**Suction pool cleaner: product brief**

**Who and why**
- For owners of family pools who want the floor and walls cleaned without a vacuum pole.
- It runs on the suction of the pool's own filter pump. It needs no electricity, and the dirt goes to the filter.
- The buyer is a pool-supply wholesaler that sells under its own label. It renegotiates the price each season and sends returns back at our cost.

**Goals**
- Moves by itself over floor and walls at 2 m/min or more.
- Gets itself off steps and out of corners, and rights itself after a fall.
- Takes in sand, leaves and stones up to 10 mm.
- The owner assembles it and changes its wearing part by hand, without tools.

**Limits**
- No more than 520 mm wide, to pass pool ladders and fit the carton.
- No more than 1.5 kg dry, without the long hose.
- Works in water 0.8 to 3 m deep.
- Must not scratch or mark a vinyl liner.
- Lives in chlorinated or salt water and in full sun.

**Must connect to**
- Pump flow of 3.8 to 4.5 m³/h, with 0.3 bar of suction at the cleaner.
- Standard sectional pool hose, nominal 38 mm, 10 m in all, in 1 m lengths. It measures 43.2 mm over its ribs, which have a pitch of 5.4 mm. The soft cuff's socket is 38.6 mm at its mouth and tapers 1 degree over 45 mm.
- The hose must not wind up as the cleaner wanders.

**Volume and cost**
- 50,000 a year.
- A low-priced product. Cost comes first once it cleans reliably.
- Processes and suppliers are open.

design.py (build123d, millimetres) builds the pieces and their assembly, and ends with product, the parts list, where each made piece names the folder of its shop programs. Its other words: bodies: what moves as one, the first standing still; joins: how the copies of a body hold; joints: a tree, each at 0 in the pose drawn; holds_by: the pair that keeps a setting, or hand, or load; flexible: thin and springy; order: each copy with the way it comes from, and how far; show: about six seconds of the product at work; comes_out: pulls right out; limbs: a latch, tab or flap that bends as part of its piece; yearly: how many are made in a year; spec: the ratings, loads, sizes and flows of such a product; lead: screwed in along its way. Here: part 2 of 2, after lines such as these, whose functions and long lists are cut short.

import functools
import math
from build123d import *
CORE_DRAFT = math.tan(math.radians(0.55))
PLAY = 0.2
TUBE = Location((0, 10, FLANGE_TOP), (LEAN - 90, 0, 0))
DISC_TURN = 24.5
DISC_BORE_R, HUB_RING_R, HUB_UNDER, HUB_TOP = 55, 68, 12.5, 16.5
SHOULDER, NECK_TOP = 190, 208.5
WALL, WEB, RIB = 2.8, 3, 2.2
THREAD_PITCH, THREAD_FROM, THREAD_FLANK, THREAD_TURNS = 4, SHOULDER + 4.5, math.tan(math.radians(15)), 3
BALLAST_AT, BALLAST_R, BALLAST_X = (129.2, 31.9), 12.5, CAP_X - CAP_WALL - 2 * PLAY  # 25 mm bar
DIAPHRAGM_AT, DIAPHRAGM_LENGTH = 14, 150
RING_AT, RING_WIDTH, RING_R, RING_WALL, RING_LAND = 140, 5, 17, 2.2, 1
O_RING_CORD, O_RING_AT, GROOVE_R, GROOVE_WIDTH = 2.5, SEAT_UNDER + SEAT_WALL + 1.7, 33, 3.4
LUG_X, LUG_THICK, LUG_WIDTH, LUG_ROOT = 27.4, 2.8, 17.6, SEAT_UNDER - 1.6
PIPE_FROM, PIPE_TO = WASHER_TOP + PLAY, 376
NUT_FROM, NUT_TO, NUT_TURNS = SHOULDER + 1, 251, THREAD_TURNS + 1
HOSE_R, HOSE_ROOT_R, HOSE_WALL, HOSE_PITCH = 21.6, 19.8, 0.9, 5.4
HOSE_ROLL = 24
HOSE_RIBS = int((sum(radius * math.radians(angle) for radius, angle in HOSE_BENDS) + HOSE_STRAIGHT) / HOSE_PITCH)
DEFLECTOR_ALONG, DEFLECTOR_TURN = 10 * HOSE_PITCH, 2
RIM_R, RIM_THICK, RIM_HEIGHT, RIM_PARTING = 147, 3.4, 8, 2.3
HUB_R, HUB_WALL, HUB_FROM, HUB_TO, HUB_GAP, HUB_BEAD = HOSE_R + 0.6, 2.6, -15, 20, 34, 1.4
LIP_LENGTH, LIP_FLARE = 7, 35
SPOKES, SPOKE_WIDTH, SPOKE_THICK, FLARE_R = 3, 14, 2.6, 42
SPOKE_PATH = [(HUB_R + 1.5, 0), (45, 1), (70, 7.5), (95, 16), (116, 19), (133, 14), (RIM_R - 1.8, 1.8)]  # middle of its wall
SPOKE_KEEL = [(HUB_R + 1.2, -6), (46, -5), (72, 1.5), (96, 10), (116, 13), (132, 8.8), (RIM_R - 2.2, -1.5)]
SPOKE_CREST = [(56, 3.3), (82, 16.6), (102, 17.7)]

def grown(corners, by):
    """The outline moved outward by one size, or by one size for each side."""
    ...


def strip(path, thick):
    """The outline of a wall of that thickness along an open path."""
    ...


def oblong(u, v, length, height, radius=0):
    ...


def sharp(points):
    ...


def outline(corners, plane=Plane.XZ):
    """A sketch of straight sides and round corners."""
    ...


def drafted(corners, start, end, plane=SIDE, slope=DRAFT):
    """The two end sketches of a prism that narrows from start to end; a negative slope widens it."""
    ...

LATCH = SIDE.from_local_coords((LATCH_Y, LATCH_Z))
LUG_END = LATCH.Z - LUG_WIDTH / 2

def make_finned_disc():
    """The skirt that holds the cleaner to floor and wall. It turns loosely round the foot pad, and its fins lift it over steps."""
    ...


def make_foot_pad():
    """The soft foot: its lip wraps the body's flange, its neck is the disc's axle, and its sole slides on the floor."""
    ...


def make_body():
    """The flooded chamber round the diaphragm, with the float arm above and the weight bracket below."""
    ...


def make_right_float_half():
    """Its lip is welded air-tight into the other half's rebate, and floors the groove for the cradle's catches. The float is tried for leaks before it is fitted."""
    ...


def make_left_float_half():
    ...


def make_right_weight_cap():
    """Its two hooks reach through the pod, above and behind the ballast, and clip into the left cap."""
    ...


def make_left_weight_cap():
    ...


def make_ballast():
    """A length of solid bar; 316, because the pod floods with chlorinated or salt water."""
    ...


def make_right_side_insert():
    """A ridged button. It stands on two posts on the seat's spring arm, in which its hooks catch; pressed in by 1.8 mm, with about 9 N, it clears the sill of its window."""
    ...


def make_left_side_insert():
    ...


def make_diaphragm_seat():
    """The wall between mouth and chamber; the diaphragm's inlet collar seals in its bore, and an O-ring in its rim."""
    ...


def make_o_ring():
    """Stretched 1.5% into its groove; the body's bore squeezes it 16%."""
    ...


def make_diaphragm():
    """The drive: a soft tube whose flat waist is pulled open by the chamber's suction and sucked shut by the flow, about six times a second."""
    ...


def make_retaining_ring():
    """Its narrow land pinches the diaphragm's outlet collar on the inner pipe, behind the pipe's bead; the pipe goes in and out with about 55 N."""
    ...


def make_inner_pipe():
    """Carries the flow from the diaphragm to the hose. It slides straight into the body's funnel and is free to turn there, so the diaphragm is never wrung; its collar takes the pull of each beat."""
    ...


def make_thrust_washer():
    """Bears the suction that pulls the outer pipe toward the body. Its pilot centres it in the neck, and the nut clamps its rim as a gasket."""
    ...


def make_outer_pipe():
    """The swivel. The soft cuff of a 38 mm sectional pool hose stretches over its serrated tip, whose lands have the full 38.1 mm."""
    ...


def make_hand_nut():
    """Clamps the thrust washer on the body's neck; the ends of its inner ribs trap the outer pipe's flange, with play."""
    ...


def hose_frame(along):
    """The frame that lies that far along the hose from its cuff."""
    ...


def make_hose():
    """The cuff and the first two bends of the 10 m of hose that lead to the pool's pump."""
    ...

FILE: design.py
def make_deflector():
    """The wheel that rolls the hose off steps and corners."""
    inside, half, out = RIM_R - RIM_THICK, SPOKE_WIDTH / 2, HUB_R + HUB_WALL
    flare = Vector(math.sqrt((inside + 1.2 - FLARE_R) ** 2 - (half + FLARE_R) ** 2), half + FLARE_R)
    flare_end = flare.normalized() * (inside + 1.2)
    with BuildPart() as keel:
        with BuildSketch(Plane.XZ):
            with BuildLine():
                Spline(*SPOKE_KEEL)
                Spline(*SPOKE_PATH)
                for end in (0, -1):
                    Line(SPOKE_KEEL[end], SPOKE_PATH[end])
            make_face()
        extrude(amount=RIB, both=True)
        loft(drafted(oblong(RIM_R / 2, 0, RIM_R + 10, RIB + 0.4), 24, -8, Plane.XY), ruled=True, mode=Mode.INTERSECT)
    with BuildPart() as crest:
        with BuildSketch(Plane.XZ):
            with BuildLine():
                ThreePointArc(*SPOKE_CREST)
                Line(SPOKE_CREST[0], SPOKE_CREST[-1])
            make_face()
        extrude(amount=RIB, both=True)
        loft(drafted(oblong(RIM_R / 2, 0, RIM_R + 10, RIB), 0, 24, Plane.XY), ruled=True, mode=Mode.INTERSECT)
    with BuildPart() as spoke:
        with BuildSketch(Plane.XZ.rotated((0, 0, -45))):
            with BuildLine():
                path = Spline(*SPOKE_PATH, mode=Mode.PRIVATE)
                top, under = (Spline(*(path @ (k / 12) + (path % (k / 12)).rotate(Axis.Z, turn) * SPOKE_THICK / 2 for k in range(13))) for turn in (90, -90))
                for end in (0, 1):
                    Line(top @ end, under @ end)
            make_face()
        revolve(axis=Axis.Z, revolution_arc=90)
        with BuildSketch(Plane.XY.offset(-10)):
            with BuildLine():
                Polyline(flare_end, (RIM_R + 20, flare_end.Y), (RIM_R + 20, 0))
                Polyline((0, 0), (0, half), (flare.X, half))
                RadiusArc((flare.X, half), flare_end, -FLARE_R)
                mirror(about=Plane.XZ)
            make_face()
        extrude(amount=40, dir=(0, 0, 1), mode=Mode.INTERSECT)
        add([keel.part, crest.part])
    # Two flared lips lead the hose into the hub's gap
    mouth, splay = Plane.XY.rotated((0, 0, -180 / SPOKES)), Vector(1, 0).rotate(Axis.Z, LIP_FLARE)
    jaw = Vector(math.sqrt(HUB_R**2 - (HUB_GAP / 2) ** 2), HUB_GAP / 2)
    heel, tip, far = (jaw + splay * reach + splay.rotate(Axis.Z, 90) * back for reach, back in ((0.6, HUB_WALL / 2 - 0.3), (LIP_LENGTH, HUB_WALL / 2 - 0.3), (2 * LIP_LENGTH, 0)))
    gap = sharp([(0, -jaw.Y), (jaw.X, -jaw.Y), (far.X, -far.Y), (far.X, far.Y), (jaw.X, jaw.Y), (0, jaw.Y)])
    with BuildPart() as lips:
        for side in (1, -1):
            lip = strip(sharp((p.X, side * p.Y) for p in (heel, tip)), HUB_WALL)
            loft([outline(grown(lip, -abs(z) * CORE_DRAFT), mouth.offset(z)) for z in (HUB_FROM + 0.5, 0, HUB_TO - 0.5)], ruled=True)
    with BuildPart() as deflector:
        # Hub, open on one side so that it clips onto the hose
        hub = [(HUB_R + 0.2, HUB_FROM + 0.5), (HUB_R + 0.7, HUB_FROM), (out - 0.7, HUB_FROM), (out - 0.2, HUB_FROM + 0.5), (out, 0), (out - 0.25, HUB_TO - 0.5), (out - 0.75, HUB_TO),
               (HUB_R + 0.75, HUB_TO), (HUB_R + 0.25, HUB_TO - 0.5), (HUB_R, 0.9), (HUB_R - HUB_BEAD, 0.4), (HUB_R - HUB_BEAD, -0.4), (HUB_R, -0.9)]
        revolve(Rot(0, 0, -180 / SPOKES) * outline(sharp(hub)), Axis.Z)
        add(lips.part)
        low, high = -RIM_HEIGHT / 2, RIM_HEIGHT / 2
        rim = [(inside + 0.3, low + 0.5, 0), (inside + 0.8, low, 0), (RIM_R - 0.7, low, 0), (RIM_R - 0.15, low + 0.5, 0),
               (RIM_R, RIM_PARTING, 0), (RIM_R - 0.3, high, 1), (inside + 0.3, high, 0), (inside, RIM_PARTING, 0)]
        revolve(Rot(0, 0, 60) * outline(rim), Axis.Z)
        with PolarLocations(0, SPOKES):
            add(spoke.part)
        loft([outline(grown(gap, abs(z) * CORE_DRAFT), mouth.offset(z)) for z in (HUB_FROM - 1, 0, HUB_TO + 1)], ruled=True, mode=Mode.SUBTRACT)
    return deflector.part


def on_tube(station, y=0, x=0):
    return list((TUBE * Pos(x, y, station)).position)


DIAPHRAGM = TUBE * Pos(0, 0, DIAPHRAGM_AT)
DEFLECTOR = TUBE * hose_frame(DEFLECTOR_ALONG) * Rot(0, 0, DEFLECTOR_TURN - HOSE_ROLL)
UP_TUBE, DOWN_TUBE = list(Plane(TUBE).z_dir), list(-Plane(TUBE).z_dir)
BLUE, WHITE, PALE = "#0a3ca6 plastic", "#f6f5f2 plastic", "#c3c8d2 plastic"

if __name__ == "__main__":
    assembly = Compound(children=[
        TUBE * make_body(),  # Body-1
        Rot(0, 0, DISC_TURN) * make_finned_disc(),  # Finned disc-1
        Location() * make_foot_pad(),  # Foot pad-1
        Location() * make_right_float_half(),  # Right float half-1
        Location() * make_left_float_half(),  # Left float half-1
        Pos(0, *BALLAST_AT) * make_ballast(),  # Ballast-1
        Location() * make_right_weight_cap(),  # Right weight cap-1
        Location() * make_left_weight_cap(),  # Left weight cap-1
        Location() * make_right_side_insert(),  # Right side insert-1
        Location() * make_left_side_insert(),  # Left side insert-1
        TUBE * make_diaphragm_seat(),  # Diaphragm seat-1
        TUBE * Pos(0, 0, O_RING_AT) * make_o_ring(),  # Seat O-ring-1
        DIAPHRAGM * make_diaphragm(),  # Diaphragm-1
        DIAPHRAGM * Pos(0, 0, RING_AT + PLAY / 2) * make_retaining_ring(),  # Retaining ring-1
        TUBE * make_inner_pipe(),  # Inner pipe-1
        TUBE * Pos(0, 0, NECK_TOP) * make_thrust_washer(),  # Thrust washer-1
        TUBE * make_outer_pipe(),  # Outer pipe-1
        TUBE * make_hand_nut(),  # Hand nut-1
        TUBE * make_hose(),  # Hose-1
        DEFLECTOR * make_deflector(),  # Deflector-1
    ])

product = {
    "name": "Suction pool cleaner",
    "yearly": 50000,
    "pieces": {
        "Body": {"folder": "body", "material": "ASA", "finish": BLUE},
        "Finned disc": {"folder": "finned_disc", "material": "TPU", "finish": BLUE},
        "Foot pad": {"folder": "foot_pad", "material": "TPU", "finish": "#23252c plastic"},
        "Right float half": {"folder": "right_float_half", "material": "ASA", "finish": WHITE},
        "Left float half": {"folder": "left_float_half", "material": "ASA", "finish": WHITE},
        "Ballast": {"folder": "ballast", "material": "stainless steel 316", "finish": "stainless steel"},
        "Right weight cap": {"folder": "right_weight_cap", "material": "PP", "finish": PALE},
        "Left weight cap": {"folder": "left_weight_cap", "material": "PP", "finish": PALE},
        "Right side insert": {"folder": "right_side_insert", "material": "ASA", "finish": PALE},
        "Left side insert": {"folder": "left_side_insert", "material": "ASA", "finish": PALE},
        "Diaphragm seat": {"folder": "diaphragm_seat", "material": "ASA", "finish": WHITE},
        "Seat O-ring": {"bought": "ORING 65x2.5", "material": "rubber EPDM", "finish": "black rubber"},
        "Diaphragm": {"folder": "diaphragm", "material": "TPU", "finish": "clear"},
        "Retaining ring": {"folder": "retaining_ring", "material": "PP", "finish": WHITE},
        "Inner pipe": {"folder": "inner_pipe", "material": "ASA", "finish": WHITE},
        "Thrust washer": {"folder": "thrust_washer", "material": "HDPE", "finish": WHITE},
        "Outer pipe": {"folder": "outer_pipe", "material": "ASA", "finish": WHITE},
        "Hand nut": {"folder": "hand_nut", "material": "PP", "finish": BLUE},
        # The hose is a blend of EVA and LDPE, 10 m long; its rest, its weights, the regulator and the skimmer fittings are left out
        "Hose": {"bought": "sectional pool cleaner hose 38 mm, EVA and LDPE", "material": "LDPE", "finish": WHITE, "grams": 46, "flexible": True},
        "Deflector": {"folder": "deflector", "material": "PP", "finish": BLUE},
    },
    "bodies": {
        "head": ["Body-1"],
        "disc": ["Finned disc-1"],
        "hose": ["Outer pipe-1", "Hose-1"],
        "deflector": ["Deflector-1"],
        "nut": ["Hand nut-1"],
    },
    "joins": [
        ["Foot pad-1", "Body-1", "snap"],  # a soft lip, stretched over the flange all round
        ["Left float half-1", "Right float half-1", "weld"],
        ["Left float half-1", "Body-1", "snap"],
        ["Ballast-1", "Body-1", "press"],
        ["Right weight cap-1", "Left weight cap-1", "snap"],
        ["Right side insert-1", "Diaphragm seat-1", "snap"],
        ["Left side insert-1", "Diaphragm seat-1", "snap"],
        ["Right side insert-1", "Body-1", "snap"],
        ["Left side insert-1", "Body-1", "snap"],
        ["Seat O-ring-1", "Diaphragm seat-1", "press"],
        ["Seat O-ring-1", "Body-1", "press"],
        ["Diaphragm-1", "Diaphragm seat-1", "press"],
        ["Retaining ring-1", "Diaphragm-1", "press"],
        ["Inner pipe-1", "Diaphragm-1", "press"],
        ["Hose-1", "Outer pipe-1", "press"],
    ],
    # The diaphragm's walls bend all over, from nearly shut to open; they have no joint and stand as moulded
    "joints": [
        {"name": "disc", "type": "hinge", "on": "head", "moves": "disc", "at": [0, 0, HUB_UNDER], "axis": [0, 0, 1]},
        {"name": "swivel", "type": "hinge", "on": "head", "moves": "hose", "at": on_tube(PIPE_FROM), "axis": UP_TUBE},
        {"name": "deflector", "type": "hinge", "on": "hose", "moves": "deflector", "at": list(DEFLECTOR.position), "axis": list(Plane(DEFLECTOR).z_dir)},
        # No axis of the cleaner: the owner unscrews the nut to clean the swivel
        {"name": "hand nut", "type": "screw", "on": "head", "moves": "nut", "at": on_tube(NUT_FROM), "axis": UP_TUBE, "pitch": THREAD_PITCH,
         "range": [0, 360 * NUT_TURNS], "comes_out": True, "holds_by": ["Hand nut-1", "Thrust washer-1"]},
    ],
    # To change the diaphragm, the owner takes off the foot pad, presses both buttons and draws the cassette straight out of the mouth
    "limbs": [{"name": f"{hand.lower()} latch", "of": "Diaphragm seat-1", "with": [f"{hand} side insert-1"],
               "box": [[side * (LUG_X + LUG_THICK / 2) + way * 0.8 * LUG_THICK, LATCH.Y + way * LUG_WIDTH, at] for way, at in ((-1, LUG_END - 1), (1, LUG_ROOT))],
               "at": on_tube(LUG_ROOT, LATCH.Y, side * (LUG_X + LUG_THICK / 2)), "axis": list(Plane(TUBE).y_dir * side), "range": [0, 4]} for hand, side in (("Right", 1), ("Left", -1))],
    "order": [
        {"put": ["Body-1"]},
        {"put": ["Ballast-1"], "from": [1, 0, 0], "travel": 80},
        {"put": ["Left weight cap-1"], "from": [-1, 0, 0], "travel": 60},
        {"put": ["Right weight cap-1"], "from": [1, 0, 0], "travel": 60},
        {"group": "float", "steps": [
            {"put": ["Left float half-1"]},
            {"put": ["Right float half-1"], "from": [1, 0, 0], "travel": 20},
        ]},
        {"put": ["@float"], "from": [1, 0, 0], "travel": 60},
        {"group": "cassette", "steps": [
            {"put": ["Diaphragm seat-1"]},
            {"put": ["Seat O-ring-1"], "from": UP_TUBE, "travel": 15},
            {"put": ["Right side insert-1"], "from": [1, 0, 0], "travel": 30},
            {"put": ["Left side insert-1"], "from": [-1, 0, 0], "travel": 30},
            {"put": ["Diaphragm-1"], "from": DOWN_TUBE, "travel": 180},
            {"put": ["Retaining ring-1"], "from": UP_TUBE, "travel": 20},
            {"put": ["Inner pipe-1"], "from": UP_TUBE, "travel": 30},
        ]},
        {"put": ["@cassette"], "from": DOWN_TUBE, "travel": 430},
        {"put": ["Thrust washer-1"], "from": UP_TUBE, "travel": 170},
        {"put": ["Outer pipe-1"], "from": UP_TUBE, "travel": 170},
        {"put": ["Hand nut-1"], "lead": THREAD_PITCH, "at": on_tube(NUT_FROM), "path": [list(Plane(TUBE).z_dir * move) for move in (NUT_TURNS * THREAD_PITCH, 190)]},
        {"put": ["Foot pad-1"], "from": [0, 0, -1], "travel": 50},
        {"put": ["Finned disc-1"], "from": [0, 0, -1], "travel": 40},
        {"put": ["Hose-1"], "from": UP_TUBE, "travel": 60},
        # The deflector's closed rim goes over an end of the hose before its hub clips on from the side
        {"put": ["Deflector-1"], "from": list(-Plane(DEFLECTOR * Rot(0, 0, -180 / SPOKES)).x_dir), "travel": 60},
    ],
    "show": [{"move": {"disc": 30 * k, "swivel": round(60 * math.sin(k * math.pi / 6)), "deflector": 60 * k}, "seconds": 0.5} for k in range(1, 13)],
    # No cables, boards or motors: the pool's pump draws 3.8 to 4.5 m3/h through the hose
    "spec": {
        "grams": 1300,
        "size": [460, None, None],
        "depth_m": 3,
        "use": "swimming pool, outdoor, wet",
        # The 0.3 bar is suction, below the pool's pressure: the swivel has no seal, and its gap lets a little water in
        "flows": [{"of": "water", "bar": 0.3, "in": on_tube(DIAPHRAGM_AT + 3), "out": list((TUBE * hose_frame((HOSE_RIBS - 1) * HOSE_PITCH)).position)}],
    },
}
